**Kick-off memo: portable magnetic drilling machine**

Steel erectors and fabrication shops need large holes in beams and plates that are too heavy to bring to a pillar drill. We want a mains-powered drilling machine that one person carries to the steel. It clamps itself there with an electromagnet and cuts with annular cutters, fed by hand.

**Targets**
- Cutters from 12 to 55 mm diameter, for holes up to 75 mm deep, changed without tools. The cutters are given: 19.05 mm quick-change shank, 23 mm long, with three flats and ball dimples; a body 25 mm longer than the cutting depth; an 8 mm pilot pin with a 9 mm head.
- Spindle: 450 to 600 rpm unloaded, and at least 15 N m at 300 rpm.
- Feed thrust up to 1,500 N, with no more than 250 N at one grip. A grip must survive 400 N. The head stays where the user leaves it.
- Holding force of at least 9 kN on 25 mm plate. On 10 mm plate the machine must still stay down under full feed.
- The clamping face fits a free patch of 100 x 200 mm. There is an eye for a safety chain.
- 230 V supply, no more than 1.2 kW in all. The motor runs only with the magnet on, and never restarts by itself after a power cut. The IEC 62841 series for transportable tools applies.
- Cutting oil reaches the cutter through the spindle, from at least 0.3 litre on board, with its level in sight.
- Mass no more than 22 kg.
- Surroundings: swarf, cutting oil and damp building sites.

**Business**
We plan 1,500 machines a year at a factory cost of no more than 600 euros.

We have turning, milling, gear cutting, grinding, painting and assembly in house. We buy from foundries, die casters, forges, extruders, plastics and rubber moulders, sheet-metal shops, spring makers, heat treaters, platers, electronics assemblers and the usual catalogues.

**Design reasoning**

**1. The thrust tips the machine before it lifts it**

The cutter stands in front of the magnet, so 1,500 N of feed tries to roll the machine over the magnet's rear edge. The gear train behind the spindle, its wall and the slide put the guideway 110 mm behind the spindle. The magnet then runs from 62 to 232 mm behind it. A 55 mm cutter clears it by 62 - 27.5 = 34.5 mm. The pull needed is 1,500 x 232 / 85 = 4.1 kN, and this governs on thin plate.

**2. 9 kN from a small face**

At 1.6 T, steel pulls 1.02 N per mm². A 170 x 86 mm face with one 124 x 42 pole inside a 12 mm coil groove gives 5,120 mm² of pole and 5,250 mm² of rim, which the same flux fills to 1.56 T, so 10.3 kN. Two round poles would also do, but need two coils. Filling the whole 100 x 200 patch at the same 60 mm height adds about 2.5 kg of steel for pull that nobody asked for.

A 10 mm plate offers the flux 315 x 10 = 3,150 mm² round the pole. At 2 T that is 6.3 mWb against 8.2, and the pull falls with the square, to about 6 kN.

**3. Reach for a 75 mm hole**

Such a cutter hangs 100 mm below the arbor. The arbor's nose therefore travels from 107.5 to 17.5 mm above the work: 90 mm, with 7.5 mm to spare at each end. The rack's own ends are the stops, against a steel plate above and a ledge of the body below.

**4. A column that does not lean**

The thrust and the rack force are 131 mm apart, a couple of 197 N m. Two 25 mm steel columns would lean 0.8 mm over 250 mm of height. I choose a dovetail on a hollow cast column instead. At least 194 mm of it stays engaged, so the end forces are about 1.5 kN.

Brass slide plates line the dovetail. A steel gib, pressed by five M6 screws, takes up wear and gives the friction that holds the head. It has 0.4 mm of room behind it, so the screws set the fit whichever way the sizes stray.

Body, slide, gear box and flange are aluminium A356, to save mass. The body also holds the tank, the electrical room and the carrying handle.

**5. 1,500 N by hand**

A 13-tooth, module 1.5 pinion has a pitch radius of 9.75 mm, and the grips' middles run at 100 mm. That is 146 N without friction. Guide friction of about 300 N makes it 176 N, and with tooth and bush losses I estimate 190 N. A lead screw would hold the head by itself, but loses the feel of the cut and the quick return.

At 400 N on a grip, the 8.8 mm core of a rod's thread sees 400 x 89.5 / 67 = 534 MPa if the shoulder carries nothing. The rods are therefore 42CrMo4 at 34 HRC, good for about 1,000 MPa.

**6. From 21,600 rpm to 520**

A universal motor that draws 950 W is light for its power, but runs fast. One gear stage from its 10-tooth pinion would need a 415-tooth wheel, 249 mm across. Two stages, 60/10 x 83/12 = 41.5, need no gear above 68 mm and give 520 rpm. At 18 N m the last mesh carries 542 N. The gears are case-hardened 16MnCr5.

At 300 rpm a 24 mm cutter runs at 23 m/min, which suits high-speed steel. A 55 mm one runs at 52 m/min and needs carbide.

The motor case is glass-filled nylon, so it insulates the brushes by itself.

**7. Steadying the arbor near the cut**

The head's 6005 bearing takes the thrust, but sits about 150 mm above the nose. A fixed ductile-iron bracket on the magnet therefore guides the arbor's 40 mm journal in a sealed needle bearing, in which it both turns and slides.

An open cutter throws swarf at the user, so a clear polycarbonate guard hangs from the bracket and reaches about 215 degrees round the cutter, down to 5 mm above the work. Shut, its wall stays at least 41 mm from the spindle's axis, which leaves a 55 mm cutter 41 - 27.5 = 13.5 mm of room over the whole travel. Its one shoulder screw ends 109.5 mm above the work, 2 mm over the highest cutter. The guard swings aside by hand, through about 120 degrees until it meets the bracket's flank, a spring washer holds it by friction, and the bracket's ring stops it before it can be pushed into a cutter. Swung right aside, its rear edge comes to 30.5 mm from the axis, which leaves a 55 mm cutter only 30.5 - 27.5 = 3 mm.

**8. Cutters without keys**

Set screws need a key. Instead, three 7.94 mm balls lock the shank, and each carries 18 / 0.0112 / 3 = 536 N at full torque. A sleeve turned 28 degrees lets them out, and a sprung ring ejects the shank. The sleeve opens the way the spindle turns, so drag holds it shut.

**9. Oil into a turning arbor**

Oil runs from a 0.35 litre tank through a hand valve and a slack tube to a standing ring with two seals, then through a cross hole into the arbor. The pilot pin lifts a poppet there, so oil flows only while the pin is pushed up by the work. The poppet's spring also ejects the slug. A pump would need power and cost more.

**10. Power that stays off**

One rocker feeds the magnet. The control board has the rectifier, fuses, no-volt relays and an overload trip. Start and stop are separate buttons. Body, magnet and switch plate are earthed; the moving head has no earth wire and relies on the motor's insulation.

On 10 mm plate 6 x 85 / 232 = 2.2 kN of feed tips the machine, and a hard push on a grip gives more. The control board therefore carries a motion sensor, for turning and for acceleration, that drops the motor's relay as soon as the magnet lifts or slides. I set it to trip at 1 degree, when the magnet's front edge has risen 170 x sin 1° = 3 mm. The motor then waits for the start button.

**Making it, at 1,500 a year**
- Body, slide, gear box, flange: sand-cast, then milled. The body's closed rooms need sand cores, which rules out die casting.
- Bracket: sand-cast iron, bored square to its foot.
- Magnet: milled from bar, face ground.
- Arbor, lock sleeve, gears, pinion shaft: turned, cut, hardened, ground where they run.
- Rack, gib, rack stop: from bright bar.
- Motor case, fan case, head cover, lid, chip guard: injection-moulded, with draft.
- Tank: blow-moulded. Grips: moulded onto their rods.
- Metal plates and tank cover: laser-cut. Gaskets: die-cut.
- Slide plates: laser-cut brass, folded.
- Feed rods, oil ring and small round parts: turned.
- Tank cap and outlet plug: moulded rubber. Springs: coiled or bent from wire.
- Control board: from an electronics assembler.
- Bought: coil, motor windings, brushes, bearings, seals, valve, switches, glands, screws, cutter.

**Assembly**
1. Glue the coil into the magnet; fit the chain eye.
2. Press the bushes into the body, add the valve, bolt the body to the magnet.
3. Fit and wire the switch plate; fit tank and cover.
4. Screw the chip guard to the bracket. Place the bracket, with its screws loose, then slide plates and gib.
5. Load the arbor with springs, poppet, seat, balls and sleeve; add the oil ring.
6. Fit arbor and gears into the gear box, warmed to 80 °C for the gear shaft's bearing.
7. Build the motor on its flange; screw it to the gear box. Screw the rack to the slide, and the slide to the gear box.
8. Lower the head into the guideway, set the gib, tighten the bracket once the arbor has centred it.
9. Fit rack stop, pinion shaft, collar and handles; connect motor cable and oil tube.

**Check against the brief**
- Cutters to 55 x 75 mm: met, with 34.5 mm to the magnet and 7.5 mm spare travel. A cutter whose body is less than 17.5 mm longer than its cutting depth would not reach full depth, and for a 75 mm hole the pilot pin may stand out no more than 6 mm. The pin drawn with the 24 mm cutter stands out 5 mm, but the buyer has yet to confirm the long cutters' pins; if they stand out more than 6 mm, the poppet's stem must be shortened. The longest are changed with the machine off the work or over its edge.
- Change without tools: met, the sleeve turns by hand.
- Speed: met, 520 rpm within 450 to 600. Torque: designed for 18 N m, 565 W at 300 rpm; to be tested.
- Grip force: about 190 N estimated; to be tested.
- 400 N on a grip: rods met. The pinion's teeth may see up to 860 MPa by estimate, so their stress and hardness have to be worked out. The 4.1 kN may shift the rack: three M5 screws of class 8.8 hold about 3 x 7 x 0.15 = 3.2 kN by friction, so a dowel must key it to the slide. Both are then to be tested.
- Head stays put: to be tested once the gib is set.
- Holding: 10.3 kN calculated on thick plate, and about 6 kN against 4.1 on 10 mm; both to be tested. The thin-plate margin is only 1.5.
- Face: met, 170 x 86 mm on a patch of 200 x 100. Chain eye: met.
- Power: met, 950 + 50 = 1,000 W of the 1,200 allowed. Interlock, no restart, overload trip and IEC 62841: to be tested.
- Oil on board: met, 0.35 litre against 0.3, of which about 0.31 can run out, visible through the cover's slots. A 100 mm long cutter starts with the oil ring 4 mm above the tank's outlet, so it wants a tank at least half full. Flow to the cutter isn't shown: the turning cross hole throws back 14.5 mm of oil at 300 rpm and 44 mm at 520, and a half-full tank then stands only 21 mm above it. The flow has to be calculated, and the tank raised if it falls short.
- Mass: met, about 19 kg by estimate against 22. My own aim was 17.5 kg; sand-cast walls cost the difference.
- Swarf, oil and damp: gasket, glands and sealed bearings; to be tested.
- Chip guard: fitted, with 13.5 mm of room round a 55 mm cutter when shut, and 3 mm when swung right aside. How its polycarbonate stands up to cutting oil is to be tested.
- Cost: not costed, so the 600 euros need a priced parts list. Sand casting, one coil, one speed, gravity oil and catalogue parts serve it.

The slip sensor holds up the release until it is proven: tests must show that it stops the motor in time, and that the vibration of a normal cut does not trip it.

Still open: one blown tank corner may thin to about 0.4 mm, and needs a larger radius or a thicker parison. With the handles moved to the valve's side a grip can brush the oil tube, which must be led clear. The chip guard costs some view of the cut, and leaves a gap of 49 mm to the magnet on each side, where swarf can still come out; side flaps must close it.

design.py (build123d, millimetres) builds the pieces and their assembly, and ends with product, the parts list, where each made piece names the folder of its shop programs. Part 1 of 3:

FILE: design.py
"""Portable magnetic drilling machine: 950 W, 520 rpm free and 300 loaded, 10 kN magnet, 90 mm stroke, for carbide cutters to 55 x 75."""
from math import acos, cos, degrees, pi, radians, sin, sqrt, tan

from build123d import *


PITCH = {3: 0.5, 4: 0.7, 5: 0.8, 6: 1, 8: 1.25, 10: 1.5}  # ISO metric coarse
STOCK = 2.5  # machining stock on castings
DRAFT = 1.5
RISE, FALL = 5, 85  # the slide's travel from where it is drawn
SEAT_608, SEAT_6005, DOWEL_TIGHT, DOWEL_FREE = 21.99, 46.98, 4.98, 5.02  # bored or reamed, in aluminium
CUP_FIT = 0.02  # a drawn cup's seat is this much under size: R6, for light metal

# Magnet: origin in the middle of its pole face
MAGNET_X, MAGNET_L, MAGNET_W, MAGNET_H, MAGNET_R = 147, 170, 86, 60, 4
POLE_L, POLE_W, POLE_R, COIL_W, COIL_H = 124, 42, 10, 12, 39  # 10.3 kN at 1.6 T
LEAD_AT, MAGNET_EARTH = ((POLE_L + COIL_W) / 2, -10, MAGNET_H), (58, -19, MAGNET_H)  # coil leads and earth screw
EYE_AT, EYE_THREAD = (MAGNET_L / 2, 0, 49), 15  # for the safety chain
GASKET_T = 0.5

# Bracket: origin on the spindle axis, level with its foot
BRACKET_SIDE = [(-36, 63), (32, 63, 4), (62, 32, 4), (62, -STOCK), (98, -STOCK), (98, 32, 8), (84, 78, 6), (-36, 78)]
BRACKET_SCOOP = [(18, 100), (18, 70), (36, 70, 8), (69, 36, 8), (69, 12.5, 4), (125, 12.5), (125, 100)]
BRACKET_W, SCOOP_W, BRACKET_RING, BRACKET_PAD, BRACKET_TOP, BRACKET_SEAT = 76, 60, 68, 58, 81, 11
BRACKET_BOLTS = [(86, y) for y in (-18, 0, 18)]
GUIDE_SEAT, GUIDE_H, GUIDE_LIP = 46.98, 16, 43  # needle bearing HK4016-2RS, with a seal at each end
GUARD_PIN, GUARD_SEAT, GUARD_SHOULDER = (12, 29), 64, 10  # the chip guard swings on a shoulder screw under the ring
GUARD_LOW, GUARD_TOP, GUARD_EDGE, GUARD_R, GUARD_WALL, GUARD_BACK = -55, 72, 62, 41, 2, 13  # only its front rises past the ring, which stops it
GUARD_EAR = [(17.5, 29), (11.5, 40.5), (6, 41.7), (0, 42.1), (-6, 41.7), (6.5, 27)]

# Body: origin on the guideway's front face, level with its foot
BODY_X, SIDE, WAIST, REAR, RAIL_LOW, RAIL_TOP, RAIL_BACK, FOOT_H = 110, 48, 40, 137, 75, 330, 24, 15
COLUMN = [(-10, -STOCK), (121, -STOCK), (REAR + STOCK, 30), (REAR + STOCK, 152), (16, 152), (16, FOOT_H + STOCK, 3), (-10, FOOT_H + STOCK)]
HOUSING_TOP, HOUSING_BACK, BEAD_TOP = 243, 175, 247
HOUSING = [(22, HOUSING_TOP), (140, HOUSING_TOP, 10), (150, BEAD_TOP, 10), (HOUSING_BACK, BEAD_TOP, 10), (HOUSING_BACK, 147, 12),
           (134, 147, 6), (101, 117, 10), (83, 137, 8), (22, 137)]
TANK_POCKET = [(31, 237.5, 14), (169.5, 237.5, 14), (169.5, 152.5, 14), (31, 152.5, 14)]
FAR_POCKET = [(30.5, 237.5, 4), *TANK_POCKET[1:3], (68, 152.5, 4), (68, 179, 10), (48, 179, 9), (48, 152.5, 4), (30.5, 152.5, 4)]
WEB_WINDOW = [(72, 178, 8), (133, 178, 8), (133, 229, 8), (72, 229, 8)]  # shows the oil's level on the far side
HANDLE = [(26, 329), (56, 329, 40), (160, 311, 22), (171, 260, 12), (161, 246), (161, 239), (142, 239), (142, 246), (153, 264, 14),
          (146, 293, 12), (42, 312, 8), (26, 300)]
HANDLE_W, HANDLE_DIMPLES = 30, [((55, 319.5), (79, 315)), ((92, 312.5), (116, 308.5)), ((129, 306), (148, 302.5)), ((157.5, 286), (161.5, 267))]
CABLE_GROOVE, GROOVE_D = [(68, 323.5), (170, 306)], 8  # the motor cable lies flush with the handle's top
LUG_AT, LUG_D, LUG_W, CLIP_Z, CLIP_SCREW, CLIP_AXIS, CLIP_LEGS = (42, 336), 12, 10, 215, 11.5, 4.7, 2.6  # for the cable's two P-clips
RAIL_END, RAIL_HOLE, RAIL_HOLE_D, RAIL_HOLE_L = 33, (0, -38, 124), 4, 8
RIB_PANELS, RIB_X, RIB_W = [(8, 43), (47, 77), (81, 120)], 113, 14
PINION_Z, HUB_BOSS, CHANNEL_W, CAVITY_W, OPENING_W = 122, 38, 50, 66, 48
LEDGE, BUSH_SEAT, BUSH_L = 17, 28, 20  # the rack's lower stop; the two bushes are alike, so the feed fits from either side
CHANNEL = [(-30, LEDGE - 0.2), (25, LEDGE - 0.2), (25, 100, 5), (46, 110, 5), (46, 134, 5), (25, 144, 5), (25, 360), (-30, 360)]
CAVITY_FLOOR = 7
CAVITY = [(31, 6, 4), (114.5, 6, 4), (130.5, 30, 4), (130.5, 147.5, 4), (52, 147.5, 4), (52, 106, 4), (31, 96, 4)]
OPENING_Z = (36, 140)
FOOT_BOLTS = [(2, -31), (2, 31), (80, 0)]
COIL_HOLE, COIL_HOLE_D, EARTH_SCREWS = (100, -14), 24, [(100, 20), (62, 20)]
GIB_X, GIB_ZS, LOCK_Z = 9, [85 + 56 * k for k in range(5)], 225
STOP_SCREWS, STOP_L, STOP_W, STOP_T = [(23, -14.5), (23, 14.5)], 42, 14, 8  # the rack's upper stop
COVER_SCREWS = [(30, 236), (168, 236), (100, 130)]
PLATE_SCREWS = [(36, 14), (93, 14), (93, 107), (36, 90)]
PANEL_SCREWS = [(y, z) for y in (-31.5, 31.5) for z in (44, 132)]
COVER_T, PLATE_T, PANEL_T, FOAM_T, SEAL_T, SPACER_D = 3, 1.5, 1.5, 3, 2, 7  # spacers stop the panel's foam at SEAL_T
COVER_SLOTS = [(49, 153, 19), (77, 153, 19), (101, 181, 7), (125, 181, 19), (152, 181, 19)]  # x, lower end, width
SLOT_TOP, COVER_SINK = 230, 6.8

# Tank
TANK_AT, TANK_L, TANK_W, TANK_H, TANK_WALL = (103, -25.5, 194.5), 128, 42.6, 82, 2
NECK_X, NECK_D, NECK_TOP = -10, 32, 57
OUTLET, PORT_D, WEB, WEB_HOLES = (58, 169), 10, 3, [(60, 215), (90, 165), (145, 195)]  # the web's holes hold it for milling
G18, G18_PITCH = 9.728, 0.907  # pipe thread G1/8
VALVE_OFF, VALVE_FROM = 12.5, 11  # an elbow lays the valve along the body's side
VALVE_BALL = 10

# Slide: origin on the guideway's front face, level with the gear box's joint
DOVE_NECK, DOVE_H, DOVE_ANGLE, LINER_T, GIB_T, GIB_W, DOVE_PLAY, DOVE_CAST, DOVE_TIP = 24, 15, 60, 1, 4, 14, 0.02, 35, 1.8
GIB_ROOM = 0.4  # behind the gib, so that its screws set the fit either way
SLIDE_LOW, SLIDE_TOP, SLIDE_FRONT, SLIDE_BACK, SLIDE_RIB, PAD_X = -100, 173, -10, -0.5, -16, -20
SLIDE_PARTING, SLIDE_POCKETS = -7.5, [(-66, -10), (10, 66), (86, 167)]  # they even out the wall
BLOCK_W, BLOCK_LOW, BLOCK_TOP = 60, -53, 7
BLOCK_SCREWS, BLOCK_SEAT = [(y, z) for y in (-13, 13) for z in (-44, 0)], -7
BLOCK_DOWELS, DOWEL_DEPTH = [(-23, -44), (23, 0)], 8  # they hold the spindle parallel to the dovetail
SLIDE_Z, RACK_BACK, RACK_H, RACK_W, RACK_SCREWS = 231, 6, 16, 12, [-76, 0, 76]
RACK_SPOT_D, RACK_SPOT_X = 16, SLIDE_RIB + 1.5
RACK_TOP, RACK_L = RAIL_TOP - RISE - SLIDE_Z, RAIL_TOP - LEDGE - RISE - FALL

# Gears: module, teeth, profile shift; 60/10 x 83/12 = 41.5, so 21,600 rpm give 520 rpm
ARMATURE_TEETH, WHEEL_TEETH, SHAFT_TEETH, GEAR_TEETH = (0.6, 10, 0.45), (0.6, 60, -0.45), (0.8, 12, 0.35), (0.8, 83, -0.35)
FEED_TEETH, FEED_BACKLASH, BACKLASH = (1.5, 13, 0.5), 0.1, 0.04
FEED_R = FEED_TEETH[0] * FEED_TEETH[1] / 2
PINION_X = RACK_BACK + RACK_H - FEED_TEETH[0] * (1 - FEED_TEETH[2]) + FEED_R
SHAFT_X = GEAR_TEETH[0] * (GEAR_TEETH[1] + SHAFT_TEETH[1]) / 2
MOTOR_X = SHAFT_X - WHEEL_TEETH[0] * (WHEEL_TEETH[1] + ARMATURE_TEETH[1]) / 2

# Feed; turned outlines are lists of (diameter, z)
JOURNAL_D, NECK_END, PINION_NECK, FEED_W, END_THREAD = 24.96, 27, 17, 16, 19  # the necks pass the rack's teeth
END_COUNTERBORE = (8.5, 5)  # diameter, depth: it gives the end screw a length to stretch
PINION = [(13, 0.5 - SIDE), (13.97, 1 - SIDE), (13.97, -NECK_END), (PINION_NECK, -NECK_END), (PINION_NECK, NECK_END), (24, NECK_END), (JOURNAL_D, NECK_END + 1),
          (JOURNAL_D, SIDE), (31, SIDE), (32, 48.5), (32, 73), (28, 92), (26, 93)]
COLLAR, COLLAR_BORE = [(JOURNAL_D, -SIDE - 0.2), (JOURNAL_D, -NECK_END - 1), (24, -NECK_END)], 14  # the far journal, clamped by the end screw
ROD_Z, ROD_LEAN, ROD_SEAT, ROD_SPOT, ROD_ANGLES = 82, 15, 14, 12.5, (81, 201, 321)
ROD_THREAD, ROD_PITCH, ROD_RUNOUT = 13.5, 1, (10.2, 1.5)  # M10 x 1 without a neck
ROD = [(5.5, -12), (10, -10.5), (10, 0), (12, 0), (12, 96), (10, 96), (10, 100), (12, 100), (12, 111), (10, 112)]
GRIP_FROM, GRIP_L, GRIP_D, GRIP_END = 58, 63, 28, 18

# Gear box and flange: origin on the spindle axis, in their joint
DRUM_R, DRUM_X, DRUM_LOW, DRUM_WALL, NECK_R, NECK_LOW, EAR_T, FLANGE_T = 45, 28, -33, 5, 33, -48, 7, 7
FLOOR = DRUM_LOW + 5
FLANGE = [(69, 54, 7), (-34, 54, 7), (-46.2, 0, DRUM_R), (-34, -54, 7), (69, -54, 7)]
ROOM_BACK = FLANGE[0][0] - DRUM_WALL  # the gears' room ends a wall short of the flange's edge, so the joint holds the grease
CORNERS = [(MOTOR_X + x, y) for x in (-45, 45) for y in (-47, 47)]
DOWELS = [(MOTOR_X, -47), (MOTOR_X, 47)]
MAIN_BEARING_Z, PEG_X, CORNER_SEAT, CASE_Z, SPIGOT_H, SIDE_GRIP_Z, FOOT_SEAT = -44, -29, 5, 11, 2, 6, 4.5
BEARING_GROOVE = (49.5, MAIN_BEARING_Z - 1.85, 1.85)  # diameter, z, width; DIN 472
TOP_CUP, SHAFT_CUP, TOP_BOSS_D, TOP_BOSS_LOW = (14, 10, 10), (10, 6, 9), 24, -7  # BK1010 and BK0609 as outside, bore, width
GEAR_H, GEAR_HUB, WHEEL_H, WEB_HOLE, WEB_R = 21, 6, 9, 10, 24
GEAR_SHAFT = [(7, -7), (8.005, -6.5), (8.005, 0), (11.76, 0), (11.76, 18), (8.02, 18), (8.02, 27), (6, 27), (6, 35.5), (5, 36)]

# Arbor: origin at its nose; the socket takes the 19.05 (3/4 inch) quick-change shank
ARBOR_Z, SOCKET_D, SHOULDER, SEAT_Z, BORE_D, BORE_TOP, OIL_Z, RING_Z = -189, 19.05, 18, 42, 17, 155, 134, 126
ARBOR = [(27, 0), (28, 0.5), (28, SHOULDER), (39, SHOULDER), (40, SHOULDER + 0.5), (40, RING_Z), (38, RING_Z), (38, 141), (37, 142), (31, 142), (31, 145),
         (25.01, 145), (25.01, 180.5), (24, 181), (TOP_CUP[1], 181), (TOP_CUP[1], 189.5), (9, 190)]
SOCKET = [(SOCKET_D + 1, 0), (SOCKET_D, 0.5), (SOCKET_D, SEAT_Z), (BORE_D, SEAT_Z)]
ARBOR_GROOVES = [(26.6, 2.1, 1.6), (23.9, 178, 1.3)]  # diameter, z, width; DIN 471
CLIP_GROOVE = (20, 33.5, 1.1)  # DIN 472, for a ring with inverted lugs: the short spring works through it
BALL_D, BALL_HOLE, BALL_Z, BALL_IN, BALL_OUT, UNLOCK = 7.938, 8, 10.5, 11.2, 12.8, 28  # 5/16 inch balls
BALL_SEAT, SHANK_FLAT = BALL_IN - 0.15, 8.7  # the holes end round about this radius, which leaves a lip of 7.4 at the socket
SLEEVE_D, SLEEVE_BORE, SLEEVE_LOW, SLEEVE_TOP, RECESS_D, RECESS_Z = 39.4, 28.2, 3.7, SHOULDER - 0.2, 37, 15.3
SLEEVE, RAMP_Z = [(SLEEVE_D - 4, SLEEVE_LOW), (SLEEVE_D, SLEEVE_LOW + 2), (SLEEVE_D, SLEEVE_TOP)], BALL_Z - BALL_D / 2 - 0.2
WIRE_D, WIRE_HOLE, WIRE_R, WIRE_Z, WIRE_ARC, WIRE_FROM, WIRE_BEND, WIRE_LEG = 1, 1.5, 16, 16.6, 320, -10, 1.5, 2
SHANK_L, CUTTER_D, CUTTER_L, PIN_L = 23, 24, 60, 91
PUSH_RING = [(16.8, 0), (2 * SHANK_FLAT, 0.3), (2 * SHANK_FLAT, 4.5), (18.9, 4.5), (18.9, 10)]  # its nose holds the balls out, its flange lands on them
PUSH_DROP = SHANK_L + PUSH_RING[3][1] - BALL_Z - sqrt((BALL_D / 2) ** 2 - (BALL_OUT - PUSH_RING[3][0] / 2) ** 2)
PUSH_RECESS = (12.5, 1.5)  # diameter, floor
THRUST_WASHER, WASHER_RECESS, WASHER_Z = [(18.9, 0), (18.9, 3.2)], (12.5, 2), CLIP_GROOVE[1] + 1
SPACER = [(5, -15), (6, -14.5), (6, 0), (15.5, 0), (15.5, 2), (13, 2), (13, 6), (8, 9), (8, 33)]  # the oil valve's poppet
PIN_BORE, SEAT_H, PIN_FLOAT = 10, 5, 1  # for 8 mm pilot pins with a 9 mm head; the seat is squeezed to 4.3
POPPET_LIFT = BORE_TOP - SEAT_Z - SPACER[-1][1]
LONG_SPRING, SHORT_SPRING = (1.3, 16.2, BORE_TOP - SEAT_Z - SPACER[4][1]), (0.8, 12, 12)  # wire, outside, fitted length
OIL_RING_D, OIL_RING_H, SEAL_D, SEAL_H, OIL_ROOM, PEG_HOLE = 68, 13.7, 48, 4, 42, 4.6
TUBE_BOW = (40, 94, -24)  # from the oil ring: the tube hangs slack, 150 long between its nipples, to follow the whole stroke
OIL_RING = [(OIL_RING_D - 2, 0), (OIL_RING_D, 1), (OIL_RING_D, OIL_RING_H - 0.5), (OIL_RING_D - 1, OIL_RING_H)]

# Motor: origin on its axis, at the foot of the case
CASE_R, CASE_TOP_R, CASE_WALL, CASE_H, BRIDGE_R, BRIDGE_TOP_R, BRIDGE_H, BRIDGE_X = 47, 45.5, 3, 93, 42, 40, 148, 25
FOOT_R, FOOT_TOP, BRUSH_Z, BRUSH_Y, BRUSH_BOSS, HOLDER_D, HOLDER_SEAT = 51, 28, 123, 56, 28, 22, 41
FOOT_SLOPE = [(120, 0), (120, FOOT_TOP - 8), (90, FOOT_TOP + 3)]
FEET = [(FOOT_R * cos(radians(a)), FOOT_R * sin(radians(a))) for a in (45, 135, 225, 315)]
STATOR_D, STATOR_Z, STATOR_H, STATOR_SCREWS, COMMUTATOR_D, TOP_BEARING_Z = 81, 38, 48, [(-35, 0), (35, 0)], 28, 137
MOUTH_D, STATOR_SEAT = 88.2, STATOR_D + 0.05  # bored in one set-up, so the 0.5 air gap stays even
POSTS = [(x, y) for x in (-16, 16) for y in (-24, 24)]
HOOD_H, HOOD_WALL, HOOD_LOW, HOOD_HIGH = 71, 2.5, (45.5, 47.5, 20), (42.5, 45.5, 13)  # to a side, to a corner, corner's width
VENT_ZS, GLAND_Z, GLAND_Y, LID_SCREW_Z, LUG_X = (17, 23, 29), 78.5, 41.2, 63, 36.5
ELBOW_L, ELBOW_TILT = 32, 17
SHEATH_END = 10  # the cable's sheath ends past the elbow's clamp, and only its two cores turn the corner

# Switch plate and board, as (y, z) on the body
PANEL_W, PANEL_H, PANEL_Z, BOARD_W, BOARD_H, BOARD_T, STANDOFF_L = 76, 114, 88, 46, 98, 1.6, 50
GLANDS, BUTTONS, ROCKER, LAMP, EARTH_STUD = [(0, 49), (0, 126)], [(12, 102), (-12, 102)], (0, 76), (18.5, 80), (-18.5, 83)
STANDOFFS = [(y, z) for y in (-19, 19) for z in (43.5, 132.5)]
PADS = {"live": (18, 60), "neutral": (-19, 60), "motor L": (6, 73), "motor N": (-9.5, 73), "coil +": (9.5, 42.2), "coil -": (9.5, 47.8),
        **{name: (4.4 * k - 11, 134) for k, name in enumerate(["start 2", "start 1", "stop 2", "stop 1", "lamp +", "lamp -"])}}  # its parts face inward
SENSOR_AT, SENSOR_HOLE_H = (-12.5, 122.5), 10  # the motor's live lead passes through this current transformer

UP, DOWN = (Align.CENTER, Align.CENTER, Align.MIN), (Align.CENTER, Align.CENTER, Align.MAX)
CUT, KEEP = Mode.SUBTRACT, Mode.INTERSECT
X, Y, Z = Vector(1, 0, 0), Vector(0, 1, 0), Vector(0, 0, 1)


def facing(point, way):
    return Location(Plane(origin=point, z_dir=way))


def outline(corners):
    """A face through corners (u, v), or (u, v, radius)."""
    clockwise = sum(a[0] * b[1] - a[1] * b[0] for a, b in zip(corners, corners[1:] + corners[:1])) < 0
    with BuildSketch() as flat:
        Polygon(*[c[:2] for c in corners[::-1 if clockwise else 1]], align=None)
        for u, v, radius in [c for c in corners if len(c) == 3]:
            fillet(flat.vertices().sort_by_distance((u, v, 0))[0], radius)
    return flat.sketch


def oblong(u0, u1, v0, v1, *radius):
    return [(u0, v0, *radius), (u1, v0, *radius), (u1, v1, *radius), (u0, v1, *radius)]


def turned(steps, bore=0):
    with BuildPart() as piece:
        with BuildSketch(Plane.XZ):
            Polygon((bore / 2, steps[0][1]), *[(d / 2, z) for d, z in steps], (bore / 2, steps[-1][1]), align=None)
        revolve(axis=Axis.Z)
    return piece.part


def ring(outside, bore, height, z=0):
    return turned([(outside, z), (outside, z + height)], bore)


def tapered(sketch, start, end, draft=DRAFT, plane=Plane.XY, edge=0):
    """A sketch that narrows with its draft from start to end, along the plane's normal; edge rounds that end."""
    solids = [Solid.extrude_taper(face, (0, 0, abs(end - start)), draft) for face in sketch.faces()]
    if edge:
        solids = [solid.fillet(edge, solid.faces().sort_by(Axis.Z)[-1].edges()) for solid in solids]
    return [plane * Pos(Z=start) * (solid if end > start else solid.mirror(Plane.XY)) for solid in solids]


def drafted(corners, half, edge=0):
    """A side outline drawn out both ways from the parting y = 0, with draft and rounded edges."""
    with BuildPart() as piece:
        for width in (half, -half):
            add(tapered(outline(corners), 0, width, 1, Plane.XZ, edge))
    return piece.part


def slab(x=(-500, 500), y=(-500, 500), z=(-500, 500), mode=Mode.ADD):
    with Locations((sum(x) / 2, sum(y) / 2, sum(z) / 2)):
        Box(x[1] - x[0], y[1] - y[0], z[1] - z[0], mode=mode)


def drill(places, d, depth):
    with Locations(*places):
        Cylinder(d / 2, depth, align=DOWN, mode=CUT)


def tap(places, d, depth, pitch=None):
    """A thread, and its tapping hole two pitches deeper."""
    pitch = pitch or PITCH[d]
    drill(places, d, depth)
    drill(places, round(d - pitch + 0.001, 1), depth + 2 * pitch)


def ream(places, d, depth):
    drill(places, d, depth)
    drill(places, round(d - 0.2, 1), depth + 1)


def tip(module, teeth, shift):
    return module * (teeth + 2 + 2 * shift)

def toothed(module, teeth, shift, backlash=BACKLASH):
    """The outline of a 20 degree involute gear, with a tooth on +x."""
    pitch_r = module * teeth / 2
    base, root, top = pitch_r * cos(radians(20)), pitch_r - (1.25 - shift) * module, tip(module, teeth, shift) / 2
    involute = lambda r: tan(acos(min(base / r, 1))) - acos(min(base / r, 1))
    half = (module * (pi / 2 + 2 * shift * tan(radians(20))) - backlash) / (2 * pitch_r) + involute(pitch_r)
    low, edges = max(base, root), []
    for k in range(teeth):
        def point(r, side, tooth=k):
            angle = 2 * pi * tooth / teeth + side * (half - involute(r))
            return r * cos(angle), r * sin(angle)
        for side in (-1, 1):
            edges.append(Edge.make_three_point_arc(*[point(r, side) for r in (low, (low + top) / 2, top)]))
            if root < low:
                edges.append(Edge.make_line(point(root, side), point(low, side)))
        edges += [Edge.make_line(point(top, -1), point(top, 1)), Edge.make_line(point(root, 1), point(root, -1, k + 1))]
    return Face(Wire(edges))


def flank(x, packing=0):
    """Half the dovetail's width at x, over strips of that thickness."""
    return DOVE_NECK + x / tan(radians(DOVE_ANGLE)) + packing / sin(radians(DOVE_ANGLE))


# ---------------------------------------------------------------- base
MAGNET_BOLTS = [(x - MAGNET_X, y) for x, y in BRACKET_BOLTS] + [(x + BODY_X - MAGNET_X, y) for x, y in FOOT_BOLTS]


def make_coil(play=0.1, gap=0.5):
    with BuildPart() as coil:
        with BuildSketch(Plane.XY.offset(gap)):
            RectangleRounded(POLE_L + 2 * (COIL_W - play), POLE_W + 2 * (COIL_W - play), POLE_R + COIL_W - play)
            RectangleRounded(POLE_L + 2 * play, POLE_W + 2 * play, POLE_R + play, mode=CUT)
        extrude(amount=COIL_H - gap)
    return coil.part

def make_magnet():
    with BuildPart() as magnet:
        with BuildSketch():
            RectangleRounded(MAGNET_L, MAGNET_W, MAGNET_R)
        extrude(amount=MAGNET_H)
        add(make_coil(0, 0), mode=CUT)
        tap([(x, y, MAGNET_H) for x, y in MAGNET_BOLTS], 8, 16.5)
        drill([LEAD_AT], 8, MAGNET_H - COIL_H)
        tap([MAGNET_EARTH], 4, 8)
        tap([facing(EYE_AT, X)], 8, EYE_THREAD)
    return magnet.part


def sheet(corners, thickness, holes=(), windows=()):
    """A flat piece with round holes (places, diameter) and windows."""
    with BuildPart() as piece:
        with BuildSketch():
            add(outline(corners))
            for places, d in holes:
                with Locations(*places):
                    Circle(d / 2, mode=CUT)
            for window in windows:
                add(outline(window), mode=CUT)
        extrude(amount=thickness)
    return piece.part


def make_base_gasket():
    return sheet(oblong(-10, 121, -WAIST, WAIST, 3), GASKET_T, [(FOOT_BOLTS, 9), ([COIL_HOLE], COIL_HOLE_D)])


def bracket_pattern():
    with BuildPart() as pattern:
        with BuildSketch(Plane.XY.offset(-5)):
            Circle(BRACKET_RING / 2)
            Polygon((0, -BRACKET_RING / 2), (62, -BRACKET_W / 2), (100, -BRACKET_W / 2), (100, BRACKET_W / 2), (62, BRACKET_W / 2),
                    (0, BRACKET_RING / 2), align=None)
        extrude(amount=90)
        add(drafted(BRACKET_SIDE, BRACKET_W / 2, edge=2), mode=KEEP)
        add(ring(BRACKET_PAD, 0, 20, BRACKET_TOP - 5) & drafted(oblong(-40, 40, 0, BRACKET_TOP + STOCK), BRACKET_W / 2))
    return pattern.part


def bracket_core():
    with BuildPart() as core:
        add(drafted(BRACKET_SCOOP, SCOOP_W / 2, edge=2.5))
        add(ring(BRACKET_RING, 0, BRACKET_TOP + STOCK), mode=CUT)
    return core.part


def make_bracket():
    with BuildPart() as bracket:
        add(bracket_pattern())
        add(bracket_core(), mode=CUT)
        slab(z=(0, BRACKET_TOP), mode=KEEP)
        drill([(0, 0, BRACKET_TOP)], GUIDE_LIP, 20)
        drill([(0, 0, BRACKET_TOP)], GUIDE_SEAT, GUIDE_H)
        drill([(x, y, BRACKET_SEAT + 8) for x, y in BRACKET_BOLTS], 16, 8)
        drill([(x, y, BRACKET_SEAT) for x, y in BRACKET_BOLTS], 9, BRACKET_SEAT)
        drill([facing((*GUARD_PIN, GUARD_SEAT - 2), -Z)], 14, 2)
        tap([facing((*GUARD_PIN, GUARD_SEAT), -Z)], 5, 10)
    return bracket.part


def make_chip_guard():
    low_r = GUARD_R + (GUARD_TOP - GUARD_LOW) * tan(radians(0.5))
    with BuildPart() as guard:
        with BuildSketch(Plane.XZ):
            Polygon((low_r, GUARD_LOW), (low_r + GUARD_WALL, GUARD_LOW), (GUARD_R + GUARD_WALL, GUARD_TOP), (GUARD_R, GUARD_TOP), align=None)
        revolve(axis=Axis.Z)
        extrude(Plane.XZ * outline([(-6, GUARD_EDGE), (60, GUARD_EDGE), (60, GUARD_TOP + 8), (-10, GUARD_TOP + 8)]), 60, both=True, mode=CUT)
        add(tapered(outline(oblong(-60, GUARD_BACK, -60, 60)), GUARD_LOW - 1, GUARD_TOP + 1, 0.5), mode=KEEP)
        add(tapered(outline(GUARD_EAR), GUARD_EDGE - 4, GUARD_EDGE))
        add(Pos(*GUARD_PIN) * turned([(11.8, GUARD_SEAT - 9), (12, GUARD_EDGE - 4), (12, GUARD_EDGE), (11.8, GUARD_SEAT)]))
        drill([(*GUARD_PIN, GUARD_SEAT)], 6.2, 9)
    return guard.part


def body_pattern():
    near = SIDE + STOCK
    with BuildSketch() as dimples:
        for start, end in HANDLE_DIMPLES:
            SlotArc(Edge.make_line(start, end), 9)
    with BuildSketch() as panels:
        for low, high in RIB_PANELS:
            add(outline(oblong(RIB_X - RIB_W / 2, RIB_X + RIB_W / 2, low, high, 2)))
    with BuildPart() as pattern:
        add(drafted(COLUMN, WAIST, edge=2))
        add(drafted(oblong(-STOCK, RAIL_BACK, RAIL_LOW - 2, RAIL_TOP + STOCK), near))
        add(drafted(oblong(16, 31.5, 141, RAIL_TOP + 2), 37))
        add(drafted(HOUSING, near))
        add(drafted(HANDLE, HANDLE_W / 2, edge=3))
        add(drafted(oblong(LUG_AT[0] - LUG_D / 2, LUG_AT[0] + LUG_D / 2, RAIL_TOP - 10, LUG_AT[1] + LUG_D / 2, LUG_D / 2 - 0.5), LUG_W / 2))
        for side, pocket in ((1, TANK_POCKET), (-1, FAR_POCKET)):
            add(tapered(outline(pocket), side * (near + 0.5), side * WEB, 1, Plane.XZ, 2), mode=CUT)
            add(tapered(outline(WEB_WINDOW), side * (WEB + 1), 0, 3, Plane.XZ), mode=CUT)
            add(tapered(dimples.sketch, side * (HANDLE_W / 2 + 1), side * (HANDLE_W / 2 - 7), 5, Plane.XZ), mode=CUT)
            add(tapered(panels.sketch, side * (WAIST + 0.5), side * (WAIST - 3), 5, Plane.XZ), mode=CUT)
            with Locations(facing((PINION_X, 0, PINION_Z), side * Y)):
                Cone(HUB_BOSS / 2 + 1, HUB_BOSS / 2, near, align=UP)
        neck_x, r = TANK_AT[0] + NECK_X, NECK_D / 2 + 1
        with BuildSketch(Plane.XY.offset(HOUSING_TOP - 10)):  # notch for the tank's neck
            add(outline([(neck_x - r - 1, -near - 1), (neck_x + r + 1, -near - 1), (neck_x + r, TANK_AT[1] + r, r - 1), (neck_x - r, TANK_AT[1] + r, r - 1)]))
        extrude(amount=12, mode=CUT)
    return pattern.part


def body_cores():
    with BuildPart() as cavity:
        add(drafted(CAVITY, CAVITY_W / 2, edge=3))
        slab(z=(CAVITY_FLOOR, 200), mode=KEEP)
        drill([facing((x, -WAIST, z), -Y) for x, z in PLATE_SCREWS], 16, 13)  # bosses keep the screw holes out of the sealed room
        drill([facing((REAR, y, z), X) for y, z in PANEL_SCREWS], 11, 13)
        add(drafted(oblong(120, REAR + 35, OPENING_Z[0] - 0.5, OPENING_Z[1] + 0.5, 3), OPENING_W / 2))
    with BuildPart() as channel:
        add(drafted(CHANNEL, CHANNEL_W / 2, edge=3))
        for y in ((8.5, WAIST), (-WAIST, -8.5)):  # bosses for the rack stop
            slab((DOVE_H - 1, 30), y, (RAIL_TOP - 18, RAIL_TOP + 1.5), mode=CUT)
    return [channel.part, cavity.part]


GUIDEWAY = [(x, side * flank(x, LINER_T + DOVE_PLAY + (GIB_T + GIB_ROOM) * (side < 0))) for x, side in ((-3, 1), (DOVE_H + 1, 1), (DOVE_H + 1, -1), (-3, -1))]

CLIPS = [Location(Plane((LUG_AT[0], LUG_W / 2, LUG_AT[1]), x_dir=-X - Z, z_dir=Y)) * Pos(X=-CLIP_SCREW),
         Pos(HOUSING_BACK, 0, CLIP_Z) * Rot(Z=1) * Location(Plane.YZ)]  # the second lies on the housing's draft
CLIP_HOLES = [place * Pos(X=CLIP_SCREW) for place in CLIPS]


def make_body():
    near = lambda spots, y=SIDE: [facing((x, -y, z), -Y) for x, z in spots]
    with BuildPart() as body:
        add(body_pattern())
        for core in body_cores():
            add(core, mode=CUT)
        slab(y=(-SIDE, SIDE), z=(0, 400), mode=KEEP)
        slab(x=(-15, RAIL_END), z=(RAIL_TOP, 400), mode=CUT)
        slab(x=(-15, 0), z=(FOOT_H, 400), mode=CUT)
        slab(x=(-15, 12), z=(FOOT_H, FOOT_H + 5), mode=CUT)  # seat of the foot screws
        slab(x=(REAR, REAR + 5), z=(0, PANEL_Z + PANEL_H / 2 + 1), mode=CUT)
        extrude(Pos(Z=RAIL_LOW - 5) * outline(GUIDEWAY), RAIL_TOP, mode=CUT)
        drill(near([(PINION_X, PINION_Z)]), BUSH_SEAT, 2 * SIDE)
        drill([facing(RAIL_HOLE, -X)], RAIL_HOLE_D, RAIL_HOLE_L)
        tap(CLIP_HOLES, 4, LUG_W)
        tap(near([(GIB_X, z) for z in (*GIB_ZS, LOCK_Z)]), 6, 16)
        tap(near(COVER_SCREWS), 3, 9)
        tap(near(PLATE_SCREWS, WAIST), 4, 8)
        tap([facing((REAR, y, z), X) for y, z in PANEL_SCREWS], 4, 8)
        tap([(x, y, RAIL_TOP) for x, y in STOP_SCREWS], 5, 10)
        tap([facing((x, y, 0), -Z) for x, y in EARTH_SCREWS], 4, 9)
        drill([facing((x, y, 0), -Z) for x, y in FOOT_BOLTS], 9, FOOT_H + 3)
        drill([facing((*COIL_HOLE, 0), -Z)], COIL_HOLE_D, CAVITY_FLOOR + 1)
        drill(near(WEB_HOLES, WEB), 6.6, 2 * WEB)
        drill(near([OUTLET], WEB), PORT_D, 10)
        drill(near([OUTLET], WEB), 6, SIDE)
        tap([facing((OUTLET[0], SIDE, OUTLET[1]), Y)], G18, 9, G18_PITCH)
        start, end = (Vector(x, 0, z) for x, z in CABLE_GROOVE)
        drill([facing(start, start - end)], GROOVE_D, (start - end).length)
        with Locations(start):
            Sphere(GROOVE_D / 2 - 0.01, mode=CUT)
        with BuildSketch(Plane(start, x_dir=end - start, z_dir=(end - start).cross(Y))):
            SlotArc(Edge.make_line((0, 0), ((end - start).length, 0)), GROOVE_D - 0.04)
        extrude(amount=GROOVE_D, dir=Z, mode=CUT)
        drill([start + Z * GROOVE_D], GROOVE_D - 0.03, GROOVE_D)
    return body.part


def make_side_plate():
    with BuildPart() as plate:
        add(sheet(oblong(26, 102, 5, 115, 5), PLATE_T, [(PLATE_SCREWS, 4.5), ([(PINION_X, PINION_Z)], HUB_BOSS + 4)]))
    return plate.part


COVER = [(RAIL_BACK + 1, HOUSING_TOP - 1, 3), (174, HOUSING_TOP - 1, 8), (174, 148, 12), (133.5, 148, 6), (101, 118.5, 10), (80.5, 141, 8), (RAIL_BACK + 1, 141, 14)]


def make_tank_cover():
    with BuildPart() as cover:
        with BuildSketch():
            add(outline(COVER))
            for x, low, width in COVER_SLOTS:
                with Locations((x, (low + SLOT_TOP) / 2)):
                    SlotOverall(SLOT_TOP - low, width, rotation=90, mode=CUT)
        extrude(amount=COVER_T)
        with Locations(*[(x, z, COVER_T) for x, z in COVER_SCREWS]):
            CounterSinkHole(1.7, COVER_SINK / 2, counter_sink_angle=90)
    return cover.part


def tank_skin(wall=0, neck_top=NECK_TOP):
    with BuildPart() as skin:
        with BuildSketch(Plane.XZ):
            RectangleRounded(TANK_L - 2 * wall, TANK_H - 2 * wall, 18 - wall)
        extrude(amount=TANK_W / 2 - wall, both=True, taper=1)
        ends = skin.faces().sort_by(Axis.Y)
        fillet(ends[0].edges() + ends[-1].edges(), 9 - wall)
        with Locations((NECK_X, 0, 0)):
            add(turned([(NECK_D + 4 - 2 * wall, 0), (NECK_D + 4 - 2 * wall, TANK_H / 2 - 1 - wall / 2), (NECK_D - 2 * wall, TANK_H / 2 + 3 - wall / 4), (NECK_D - 2 * wall, neck_top)]))
    return skin.part


TANK_HOLE = (OUTLET[0] - TANK_AT[0], TANK_W / 2, OUTLET[1] - TANK_AT[2])


def make_tank():
    with BuildPart() as tank:
        add(tank_skin())
        add(tank_skin(TANK_WALL), mode=CUT)
        drill([facing(TANK_HOLE, Y)], PORT_D, 3)
    return tank.part


def make_tank_cap():
    plug = NECK_D - 2 * TANK_WALL + 1  # its skirt is squeezed by a sixth
    with BuildPart() as cap:
        add(turned([(plug - 2, -8), (plug, -6), (plug, 0), (40, 0), (40, 2.5), (38.5, 3.5)]))
        add(turned([(31, 2), (33, 3.5)]), mode=CUT)
        add(turned([(plug - 6, -8), (plug - 7, -1)]), mode=CUT)
        Hole(0.75)  # vent
    return cap.part


def make_outlet_plug():
    d = PORT_D + 0.9  # its wall is squeezed by 15%; the barb catches inside the tank
    return turned([(9, -6), (12.5, -3), (d, -2.5), (d, 0), (15, 0), (15, 1.2), (d, 1.2), (d, 7.5), (9, 9)], 5)


PANEL = oblong(-PANEL_W / 2, PANEL_W / 2, PANEL_Z - PANEL_H / 2, PANEL_Z + PANEL_H / 2, 3)
PANEL_HOLES = [(PANEL_SCREWS, 4.5), (GLANDS + BUTTONS, 16.2), (STANDOFFS, 3.4), ([LAMP], 8.2), ([EARTH_STUD], 4)]
ROCKER_CUTOUT = oblong(-11, 11, ROCKER[1] - 14.25, ROCKER[1] + 14.25)
SEAL_WINDOW = oblong(-OPENING_W / 2, OPENING_W / 2, *OPENING_Z, 3)


def make_switch_plate():
    return sheet(PANEL, PANEL_T, PANEL_HOLES, [ROCKER_CUTOUT])


def make_panel_gasket():  # closed-cell foam, drawn free
    return sheet(PANEL, FOAM_T, [(PANEL_SCREWS, SPACER_D)], [SEAL_WINDOW])


BOARD = oblong(-BOARD_W / 2, BOARD_W / 2, PANEL_Z - BOARD_H / 2, PANEL_Z + BOARD_H / 2)


def make_board():  # rectifier, fuses, no-volt relays, overload trip, slip sensor and suppressor
    return sheet(BOARD, BOARD_T, [(STANDOFFS, 3.2), (PADS.values(), 1.4)])


# ---------------------------------------------------------------- slide and feed
LINER_L, LINER_W, LINER_BACK, LINER_TAB, TAB_Y, TAB_W = RAIL_TOP - RAIL_LOW + 2, 16.5, 7.5, 5.5, -8.5, 11


def make_liner():
    """A brass angle round the dovetail's tip, at y = z = 0; it bears on flank and back, and its ends hook over the rail."""
    t, half, angle = LINER_T, LINER_L / 2, radians(DOVE_ANGLE)
    y, z = -LINER_BACK * cos(angle), -LINER_BACK * sin(angle)
    with BuildPart() as liner:
        with BuildSketch(Plane.XZ.offset(-TAB_Y)):
            add(outline([(-half - 2 * t, LINER_TAB), (-half - 2 * t, 0, 2 * t), (half + 2 * t, 0, 2 * t), (half + 2 * t, LINER_TAB),
                         (half + t, LINER_TAB), (half + t, t, t), (-half - t, t, t), (-half - t, LINER_TAB)]))
        extrude(amount=TAB_W / 2, both=True)
        with BuildSketch(Plane.YZ):
            add(outline([(-LINER_W, 0), (0, 0, t), (y, z), (y + t * sin(angle), z - t * cos(angle)), (t / tan(angle / 2), t, 2 * t), (-LINER_W, t)]))
        extrude(amount=half, both=True)
    return liner.part


def on_flank(side, packing, x):
    """Lying on the dovetail's left (1) or right (-1) flank, x along the rail and z outward."""
    out = Vector(-cos(radians(DOVE_ANGLE)), side * sin(radians(DOVE_ANGLE)), 0)
    return Location(Plane(origin=Vector(x, side * flank(x), (RAIL_LOW - 2 + RAIL_TOP) / 2) + out * packing, x_dir=side * Z, z_dir=out))


GIB_AT = 9.4
GIB_PLACE = on_flank(-1, LINER_T + DOVE_PLAY, GIB_AT)
DIMPLE_Y, DIMPLE_D, DIMPLE_H = flank(GIB_X, LINER_T + DOVE_PLAY + GIB_T) - 1.3, 4, 4
DIMPLE, *GIB_SLOTS = [GIB_PLACE.inverse() * Location(Plane((GIB_X, -DIMPLE_Y - DIMPLE_H, z), x_dir=Z, z_dir=-Y))
                      for z in (GIB_ZS[2], *GIB_ZS[:2], LOCK_Z, *GIB_ZS[3:])]
GIB_SLOT_L = 7  # the middle screw's dog point locates the gib; the others lie in slots


def make_gib():
    with BuildPart() as gib:
        Box(LINER_L, GIB_W, GIB_T, align=UP)
        drill([DIMPLE], DIMPLE_D, DIMPLE_H)
        with BuildSketch(*GIB_SLOTS):
            SlotOverall(GIB_SLOT_L, DIMPLE_D)
        extrude(amount=-DIMPLE_H, mode=CUT)
    return gib.part


def make_rack_stop():
    return sheet(oblong(DOVE_H + 1, DOVE_H + 1 + STOP_W, -STOP_L / 2, STOP_L / 2), STOP_T, [(STOP_SCREWS, 5.5)])


def slide_pattern():
    plate = outline(oblong(-SIDE, SIDE, SLIDE_LOW, SLIDE_TOP, 2.5))
    with BuildPart() as pattern:
        add(tapered(plate, SLIDE_PARTING, SLIDE_FRONT, plane=Plane.YZ, edge=2))
        with BuildPart():  # the rib
            with BuildSketch(Plane.XY.offset(SLIDE_LOW)):
                half = [(SLIDE_PARTING, 24), (SLIDE_FRONT, 24), (SLIDE_FRONT, 19, 4), (SLIDE_RIB, 14, 4)]
                add(outline(half + [(x, -y, *r) for x, y, *r in half[::-1]]))
            extrude(amount=SLIDE_TOP - SLIDE_LOW)
            add(tapered(plate, SLIDE_PARTING, PAD_X, plane=Plane.YZ), mode=KEEP)
        add(tapered(outline(oblong(-BLOCK_W / 2 - 3, BLOCK_W / 2 + 3, BLOCK_LOW - 3, BLOCK_TOP + 3, 5)), SLIDE_PARTING, PAD_X - STOCK, plane=Plane.YZ))
        add(tapered(plate, SLIDE_PARTING, SLIDE_BACK + STOCK, plane=Plane.YZ))
        add(tapered(outline(oblong(-DOVE_CAST, DOVE_CAST, SLIDE_LOW, SLIDE_TOP)), SLIDE_PARTING, DOVE_H + STOCK, plane=Plane.YZ))
        for low, high in SLIDE_POCKETS:
            add(tapered(outline(oblong(-20.5, 20.5, low, high, 5)), DOVE_H + 3, BLOCK_SEAT + STOCK - 1, 3, Plane.YZ, 2), mode=CUT)
    return pattern.part

RACK_SLOT = oblong(-RACK_W / 2 - 0.05, RACK_W / 2 + 0.05, SLIDE_LOW - 12, RACK_TOP + 7, 5)


def make_slide():
    with BuildPart() as slide:
        with BuildSketch(Plane.XY.offset(SLIDE_LOW - 1)):
            half = [(PAD_X, 60), (SLIDE_BACK, 60), (SLIDE_BACK, flank(SLIDE_BACK)), (DOVE_H, flank(DOVE_H))]
            Polygon(*half, *[(x, -y) for x, y in half[::-1]], align=None)
        extrude(amount=SLIDE_TOP - SLIDE_LOW + 2)
        add(slide_pattern(), mode=KEEP)
        for y in ((flank(DOVE_H) - DOVE_TIP, SIDE), (-SIDE, DOVE_TIP - flank(DOVE_H))):  # the tips clear the slide plates' bends
            slab((DOVE_H - 2 * DOVE_TIP, DOVE_H), y, mode=CUT)
        extrude(Plane.YZ.offset(RACK_BACK) * outline(RACK_SLOT), DOVE_H, dir=X, mode=CUT)
        drill([facing((PAD_X, 0, z), -X) for z in RACK_SCREWS], 5.5, 30)
        drill([facing((PAD_X, 0, z), -X) for z in RACK_SCREWS], 12, RACK_BACK - 5.5 - PAD_X)
        drill([facing((PAD_X, 0, z), -X) for z in RACK_SCREWS[::2]], RACK_SPOT_D, RACK_SPOT_X - PAD_X)
        ream([facing((PAD_X, y, z), -X) for y, z in BLOCK_DOWELS], DOWEL_FREE, DOWEL_DEPTH)
        drill([facing((DOVE_H, y, z), X) for y, z in BLOCK_SCREWS], 5.5, DOVE_H - PAD_X)
        drill([facing((DOVE_H, y, z), X) for y, z in BLOCK_SCREWS], 10, DOVE_H - BLOCK_SEAT)
    return slide.part


RACK_PITCH = pi * FEED_TEETH[0]
RACK_GAPS = [PINION_Z - SLIDE_Z + (k + 0.5) * RACK_PITCH for k in range(-4, 39)]


def make_rack():
    module, slope = FEED_TEETH[0], tan(radians(20))
    line, half = RACK_H - module, RACK_PITCH / 4 + FEED_BACKLASH / 2
    with BuildPart() as rack:
        slab((0, RACK_H), (-RACK_W / 2, RACK_W / 2), (RACK_TOP - RACK_L, RACK_TOP))
        with BuildSketch(Plane.XZ):
            with Locations(*[(line, z) for z in RACK_GAPS]):
                Polygon(*[(h * module, side * (half + h * module * slope)) for h, side in ((1.2, -1), (1.2, 1), (-1.25, 1), (-1.25, -1))], align=None)
        extrude(amount=RACK_W, both=True, mode=CUT)
        tap([facing((0, 0, z), -X) for z in RACK_SCREWS], 5, 8)
    return rack.part


ROD_PLACES = [Rot(Z=a) * Pos(Z=ROD_Z) * Rot(Y=90 - ROD_LEAN) * Pos(Z=ROD_SEAT) for a in ROD_ANGLES]

def make_pinion_shaft():
    with BuildPart() as shaft:
        add(turned(PINION))
        extrude(toothed(*FEED_TEETH, FEED_BACKLASH), FEED_W / 2, both=True)
        drill([place * Pos(Z=6) for place in ROD_PLACES], ROD_SPOT, 6)
        drill(ROD_PLACES, *ROD_RUNOUT)
        tap(ROD_PLACES, 10, ROD_THREAD, ROD_PITCH)
        end = [facing((0, 0, PINION[0][1]), -Z)]
        drill(end, *END_COUNTERBORE)
        tap(end, 8, END_THREAD)
    return shaft.part


def make_end_collar():
    return turned(COLLAR, COLLAR_BORE)


def make_rod():
    return turned(ROD)


def make_grip():
    with BuildPart() as grip:
        with BuildSketch(Plane.XZ):
            with BuildLine():
                ThreePointArc((GRIP_END / 2, 0), (GRIP_D / 2, GRIP_L / 2), (GRIP_END / 2, GRIP_L))
                Polyline((GRIP_END / 2, GRIP_L), (0, GRIP_L + 0.3), (0, 0), (GRIP_END / 2, 0))
            make_face()
        revolve(axis=Axis.Z)
        add(Pos(Z=-GRIP_FROM) * make_rod(), mode=CUT)
    return grip.part


# ---------------------------------------------------------------- gear box
def oval(radius):
    with BuildSketch() as flat:
        with Locations((DRUM_X / 2, 0)):
            SlotCenterToCenter(DRUM_X, 2 * radius)
    return flat.sketch


def gear_box_pattern():
    back, half = BODY_X + PAD_X + STOCK, BLOCK_W / 2
    with BuildSketch() as neck:
        Circle(NECK_R + 1)
        add(outline(oblong(-NECK_R - 5, 0, -4, 4, 3)))  # boss of the oil ring's peg
        add(outline(oblong(0, 60, -half, half)))
    with BuildPart() as pattern:
        add(tapered(outline(FLANGE), 0, -EAR_T) + tapered(outline(FLANGE), 0, STOCK))
        add(tapered(oval(DRUM_R - 0.3), 0, DRUM_LOW, 1, edge=2))
        add(tapered(neck.sketch, 0, NECK_LOW - STOCK, 1))
        add(tapered(outline(oblong(44, back, -half - 0.5, half + 0.5, 2)), 0, BLOCK_LOW, 1))
        add(tapered(outline(oblong(72, back, -half - 0.5, half + 0.5, 2)), 0, BLOCK_TOP, 1))
        add(tapered(outline(oblong(51, 73, -23, 23, 4)), BLOCK_LOW - 1, DRUM_LOW - 1, 2, edge=2), mode=CUT)
    return pattern.part


def gear_box_core():
    with BuildSketch() as room:
        add(oval(DRUM_R - DRUM_WALL))
        split(bisect_by=Plane.YZ.offset(ROOM_BACK), keep=Keep.BOTTOM)
        fillet(room.vertices().group_by(Axis.X)[-1], 10)
    with BuildPart() as core:
        add(tapered(room.sketch, 0, FLOOR, 1, edge=2))
        add(tapered(room.sketch, 0, 25, 5))
        add(turned([(34, NECK_LOW - 20), (38, FLOOR)]))
    return core.part


def make_gear_box():
    with BuildPart() as box:
        add(gear_box_pattern())
        add(gear_box_core(), mode=CUT)
        slab(x=(-60, 71), z=(0, 30), mode=CUT)
        slab(x=(BODY_X + PAD_X, 120), mode=CUT)
        slab(x=(-60, 43), z=(-80, NECK_LOW), mode=CUT)
        add(turned([(SEAT_6005, NECK_LOW), (SEAT_6005, MAIN_BEARING_Z + 12), (42, MAIN_BEARING_Z + 12), (42, FLOOR + 1)]), mode=CUT)
        add(ring(BEARING_GROOVE[0], 0, BEARING_GROOVE[2], BEARING_GROOVE[1]), mode=CUT)
        drill([(SHAFT_X, 0, FLOOR + 1)], SEAT_608, 8)
        drill([(SHAFT_X, 0, FLOOR)], 16, 9)
        tap(CORNERS, 5, EAR_T + 2)
        drill(DOWELS, DOWEL_TIGHT, EAR_T + 1)
        drill([facing((PEG_X, 0, NECK_LOW), -Z)], 4, 11)
        tap([facing((BODY_X + PAD_X, y, z), X) for y, z in BLOCK_SCREWS], 5, 13.5)
        ream([facing((BODY_X + PAD_X, y, z), X) for y, z in BLOCK_DOWELS], DOWEL_TIGHT, DOWEL_DEPTH)
    return box.part


FLANGE_FEET = [(MOTOR_X + x, y) for x, y in FEET]
CUPS = [((SHAFT_X, 0, 0), SHAFT_CUP), ((0, 0, TOP_BOSS_LOW), TOP_CUP)]
SPIGOT_R = MOUTH_D / 2 - 0.02
PINION_WAY, RING_RELIEF = 13, (15, SPIGOT_H + 9)  # the way passes a press sleeve to the bearing's inner ring; the relief as diameter, depth
CORNER_SPOT = 10  # DIN 974 for M5
RIB, RIB_BAR, RIB_T, RIB_H = [(-39, 19), (-33, 24), (-29, 36)], [(-15, 50), (52, 50)], 3.5, 2


def flange_pattern():
    top = CASE_Z + SPIGOT_H
    with BuildSketch() as pads:
        with Locations((MOTOR_X, 0)):
            Circle(17)
            with PolarLocations(FOOT_R - 2, 4, 45):
                SlotOverall(19, 15)  # the motor case stands on these; its cooling air leaves between them
        with Locations((SHAFT_X, 0)):
            Circle(10)
    with BuildSketch() as ribs:
        SlotArc(Edge.make_three_point_arc(*RIB), RIB_T)
        SlotArc(Edge.make_line(*RIB_BAR), RIB_T)
        mirror(about=Plane.XZ)
    with BuildPart() as pattern:
        add(tapered(outline(FLANGE), 0, FLANGE_T, edge=2))
        add(tapered(outline(FLANGE), 0, -STOCK))
        add(turned([(TOP_BOSS_D - 1, TOP_BOSS_LOW), (TOP_BOSS_D, -STOCK)]))  # for the spindle's upper bearing
        extrude(Pos(Z=FLANGE_T - 1) * ribs.sketch, RIB_H + 1, dir=Z)
        add(tapered(pads.sketch, FLANGE_T - 1, top, 5))
        with BuildPart():  # boss for a side handle
            with BuildSketch(Plane.YZ.offset(-46)):
                add(outline([(-15, 1), (15, 1), (7, top - 0.5, 4), (-7, top - 0.5, 4)]))
            extrude(amount=15)
            add(tapered(outline(FLANGE), 0, top), mode=KEEP)
    return pattern.part


def make_flange():
    top = CASE_Z + SPIGOT_H
    with BuildPart() as flange:
        add(flange_pattern())
        add(ring(200, TOP_BOSS_D, 5, -5), mode=CUT)
        add(Pos(MOTOR_X, 0) * ring(2 * SPIGOT_R + 32, 2 * SPIGOT_R, 5, CASE_Z) - Pos(-45, 0) * Box(40, 40, 40, mode=Mode.PRIVATE), mode=CUT)
        drill([(MOTOR_X, 0, top)], SEAT_608, SPIGOT_H + 7)
        drill([(MOTOR_X, 0, top)], *RING_RELIEF)
        drill([(MOTOR_X, 0, top)], PINION_WAY, top - TOP_BOSS_LOW)
        for place, (d, _, width) in CUPS:
            drill([facing(place, -Z)], d - CUP_FIT, width)
        drill([(x, y, top) for x, y in CORNERS], CORNER_SPOT, top - CORNER_SEAT)
        drill([(x, y, top) for x, y in CORNERS + FLANGE_FEET], 5.5, top)
        drill([(x, y, top) for x, y in DOWELS], DOWEL_FREE, top)
        drill([(x, y, FOOT_SEAT) for x, y in FLANGE_FEET], 10, FOOT_SEAT)
        tap([facing((-45, 0, SIDE_GRIP_Z), -X)], 8, 9)
    return flange.part


def keyway(width, length, floor, z):
    with BuildPart() as way:
        with BuildSketch(Plane.YZ.offset(floor)):
            with Locations((0, z)):
                SlotOverall(length, width, rotation=90)
        extrude(amount=width)
    return way.part


MAIN_KEY, WHEEL_KEY = (6, 20, 9, 167.5), (2, 8, 2.8, 22.5)  # width, length, floor, z; DIN 6885
GEAR_BORE, GEAR_WAY, WHEEL_BORE, WHEEL_WAY = 25.03, (6.05, 15.3), 8, (2.04, 5)  # keyways D10: width, floor
HUB = [(32, 0), (37, 1), (37, GEAR_HUB)]  # only its face meets the bearing's inner ring


def make_spindle_gear():
    with BuildPart() as gear:
        extrude(Pos(Z=GEAR_HUB) * toothed(*GEAR_TEETH), GEAR_H - GEAR_HUB, dir=Z)
        add(turned(HUB))
        Hole(GEAR_BORE / 2)
        with PolarLocations(WEB_R, 6, 30):
            Hole(WEB_HOLE / 2)
        slab((0, GEAR_WAY[1]), (-GEAR_WAY[0] / 2, GEAR_WAY[0] / 2), mode=CUT)
    return gear.part


def make_wheel():
    with BuildPart() as wheel:
        extrude(toothed(*WHEEL_TEETH), WHEEL_H, dir=Z)
        Hole(WHEEL_BORE / 2)
        slab((0, WHEEL_WAY[1]), (-WHEEL_WAY[0] / 2, WHEEL_WAY[0] / 2), mode=CUT)
    return wheel.part


def make_gear_shaft():
    with BuildPart() as shaft:
        add(turned([(d, z) for d, z in GEAR_SHAFT if d < 9]))
        extrude(toothed(*SHAFT_TEETH), GEAR_SHAFT[4][1], dir=Z)
        add(keyway(*WHEEL_KEY), mode=CUT)
    return shaft.part


# ---------------------------------------------------------------- arbor
BALL_ANGLES = (0, 120, 240)
WIRE_ENDS = [Rot(Z=angle) * Pos(WIRE_R, side * WIRE_BEND) for angle, side in ((WIRE_FROM, -1), (WIRE_FROM + WIRE_ARC, 1))]
ARBOR_HOLES = [(facing((20, 0, OIL_Z), X), 3, 13), (WIRE_ENDS[0] * facing((0, 0, SHOULDER), -Z), 2, 3)]  # for oil and the spring's leg: place, diameter, depth


def ball_seat():
    r = BALL_HOLE / 2
    with BuildPart() as seat:
        with BuildSketch(Plane.XZ):
            with BuildLine():
                RadiusArc((0, -r), (r, 0), -r)
                Polyline((r, 0), (r, r), (0, r), (0, -r))
            make_face()
        revolve(axis=Axis.Z)
    return seat.part


def make_arbor():
    with BuildPart() as arbor:
        add(turned(ARBOR))
        for d, z, width in ARBOR_GROOVES:
            add(ring(30, d, width, z), mode=CUT)
        add(turned(SOCKET + [(BORE_D, BORE_TOP)]), mode=CUT)
        add(ring(CLIP_GROOVE[0], 0, CLIP_GROOVE[2], CLIP_GROOVE[1]), mode=CUT)
        for place, d, depth in ARBOR_HOLES:
            drill([place], d, depth)
        with Locations(*[Rot(Z=angle) * facing((BALL_SEAT, 0, BALL_Z), X) for angle in BALL_ANGLES]):
            add(ball_seat(), mode=CUT)
        add(keyway(*MAIN_KEY), mode=CUT)
    return arbor.part
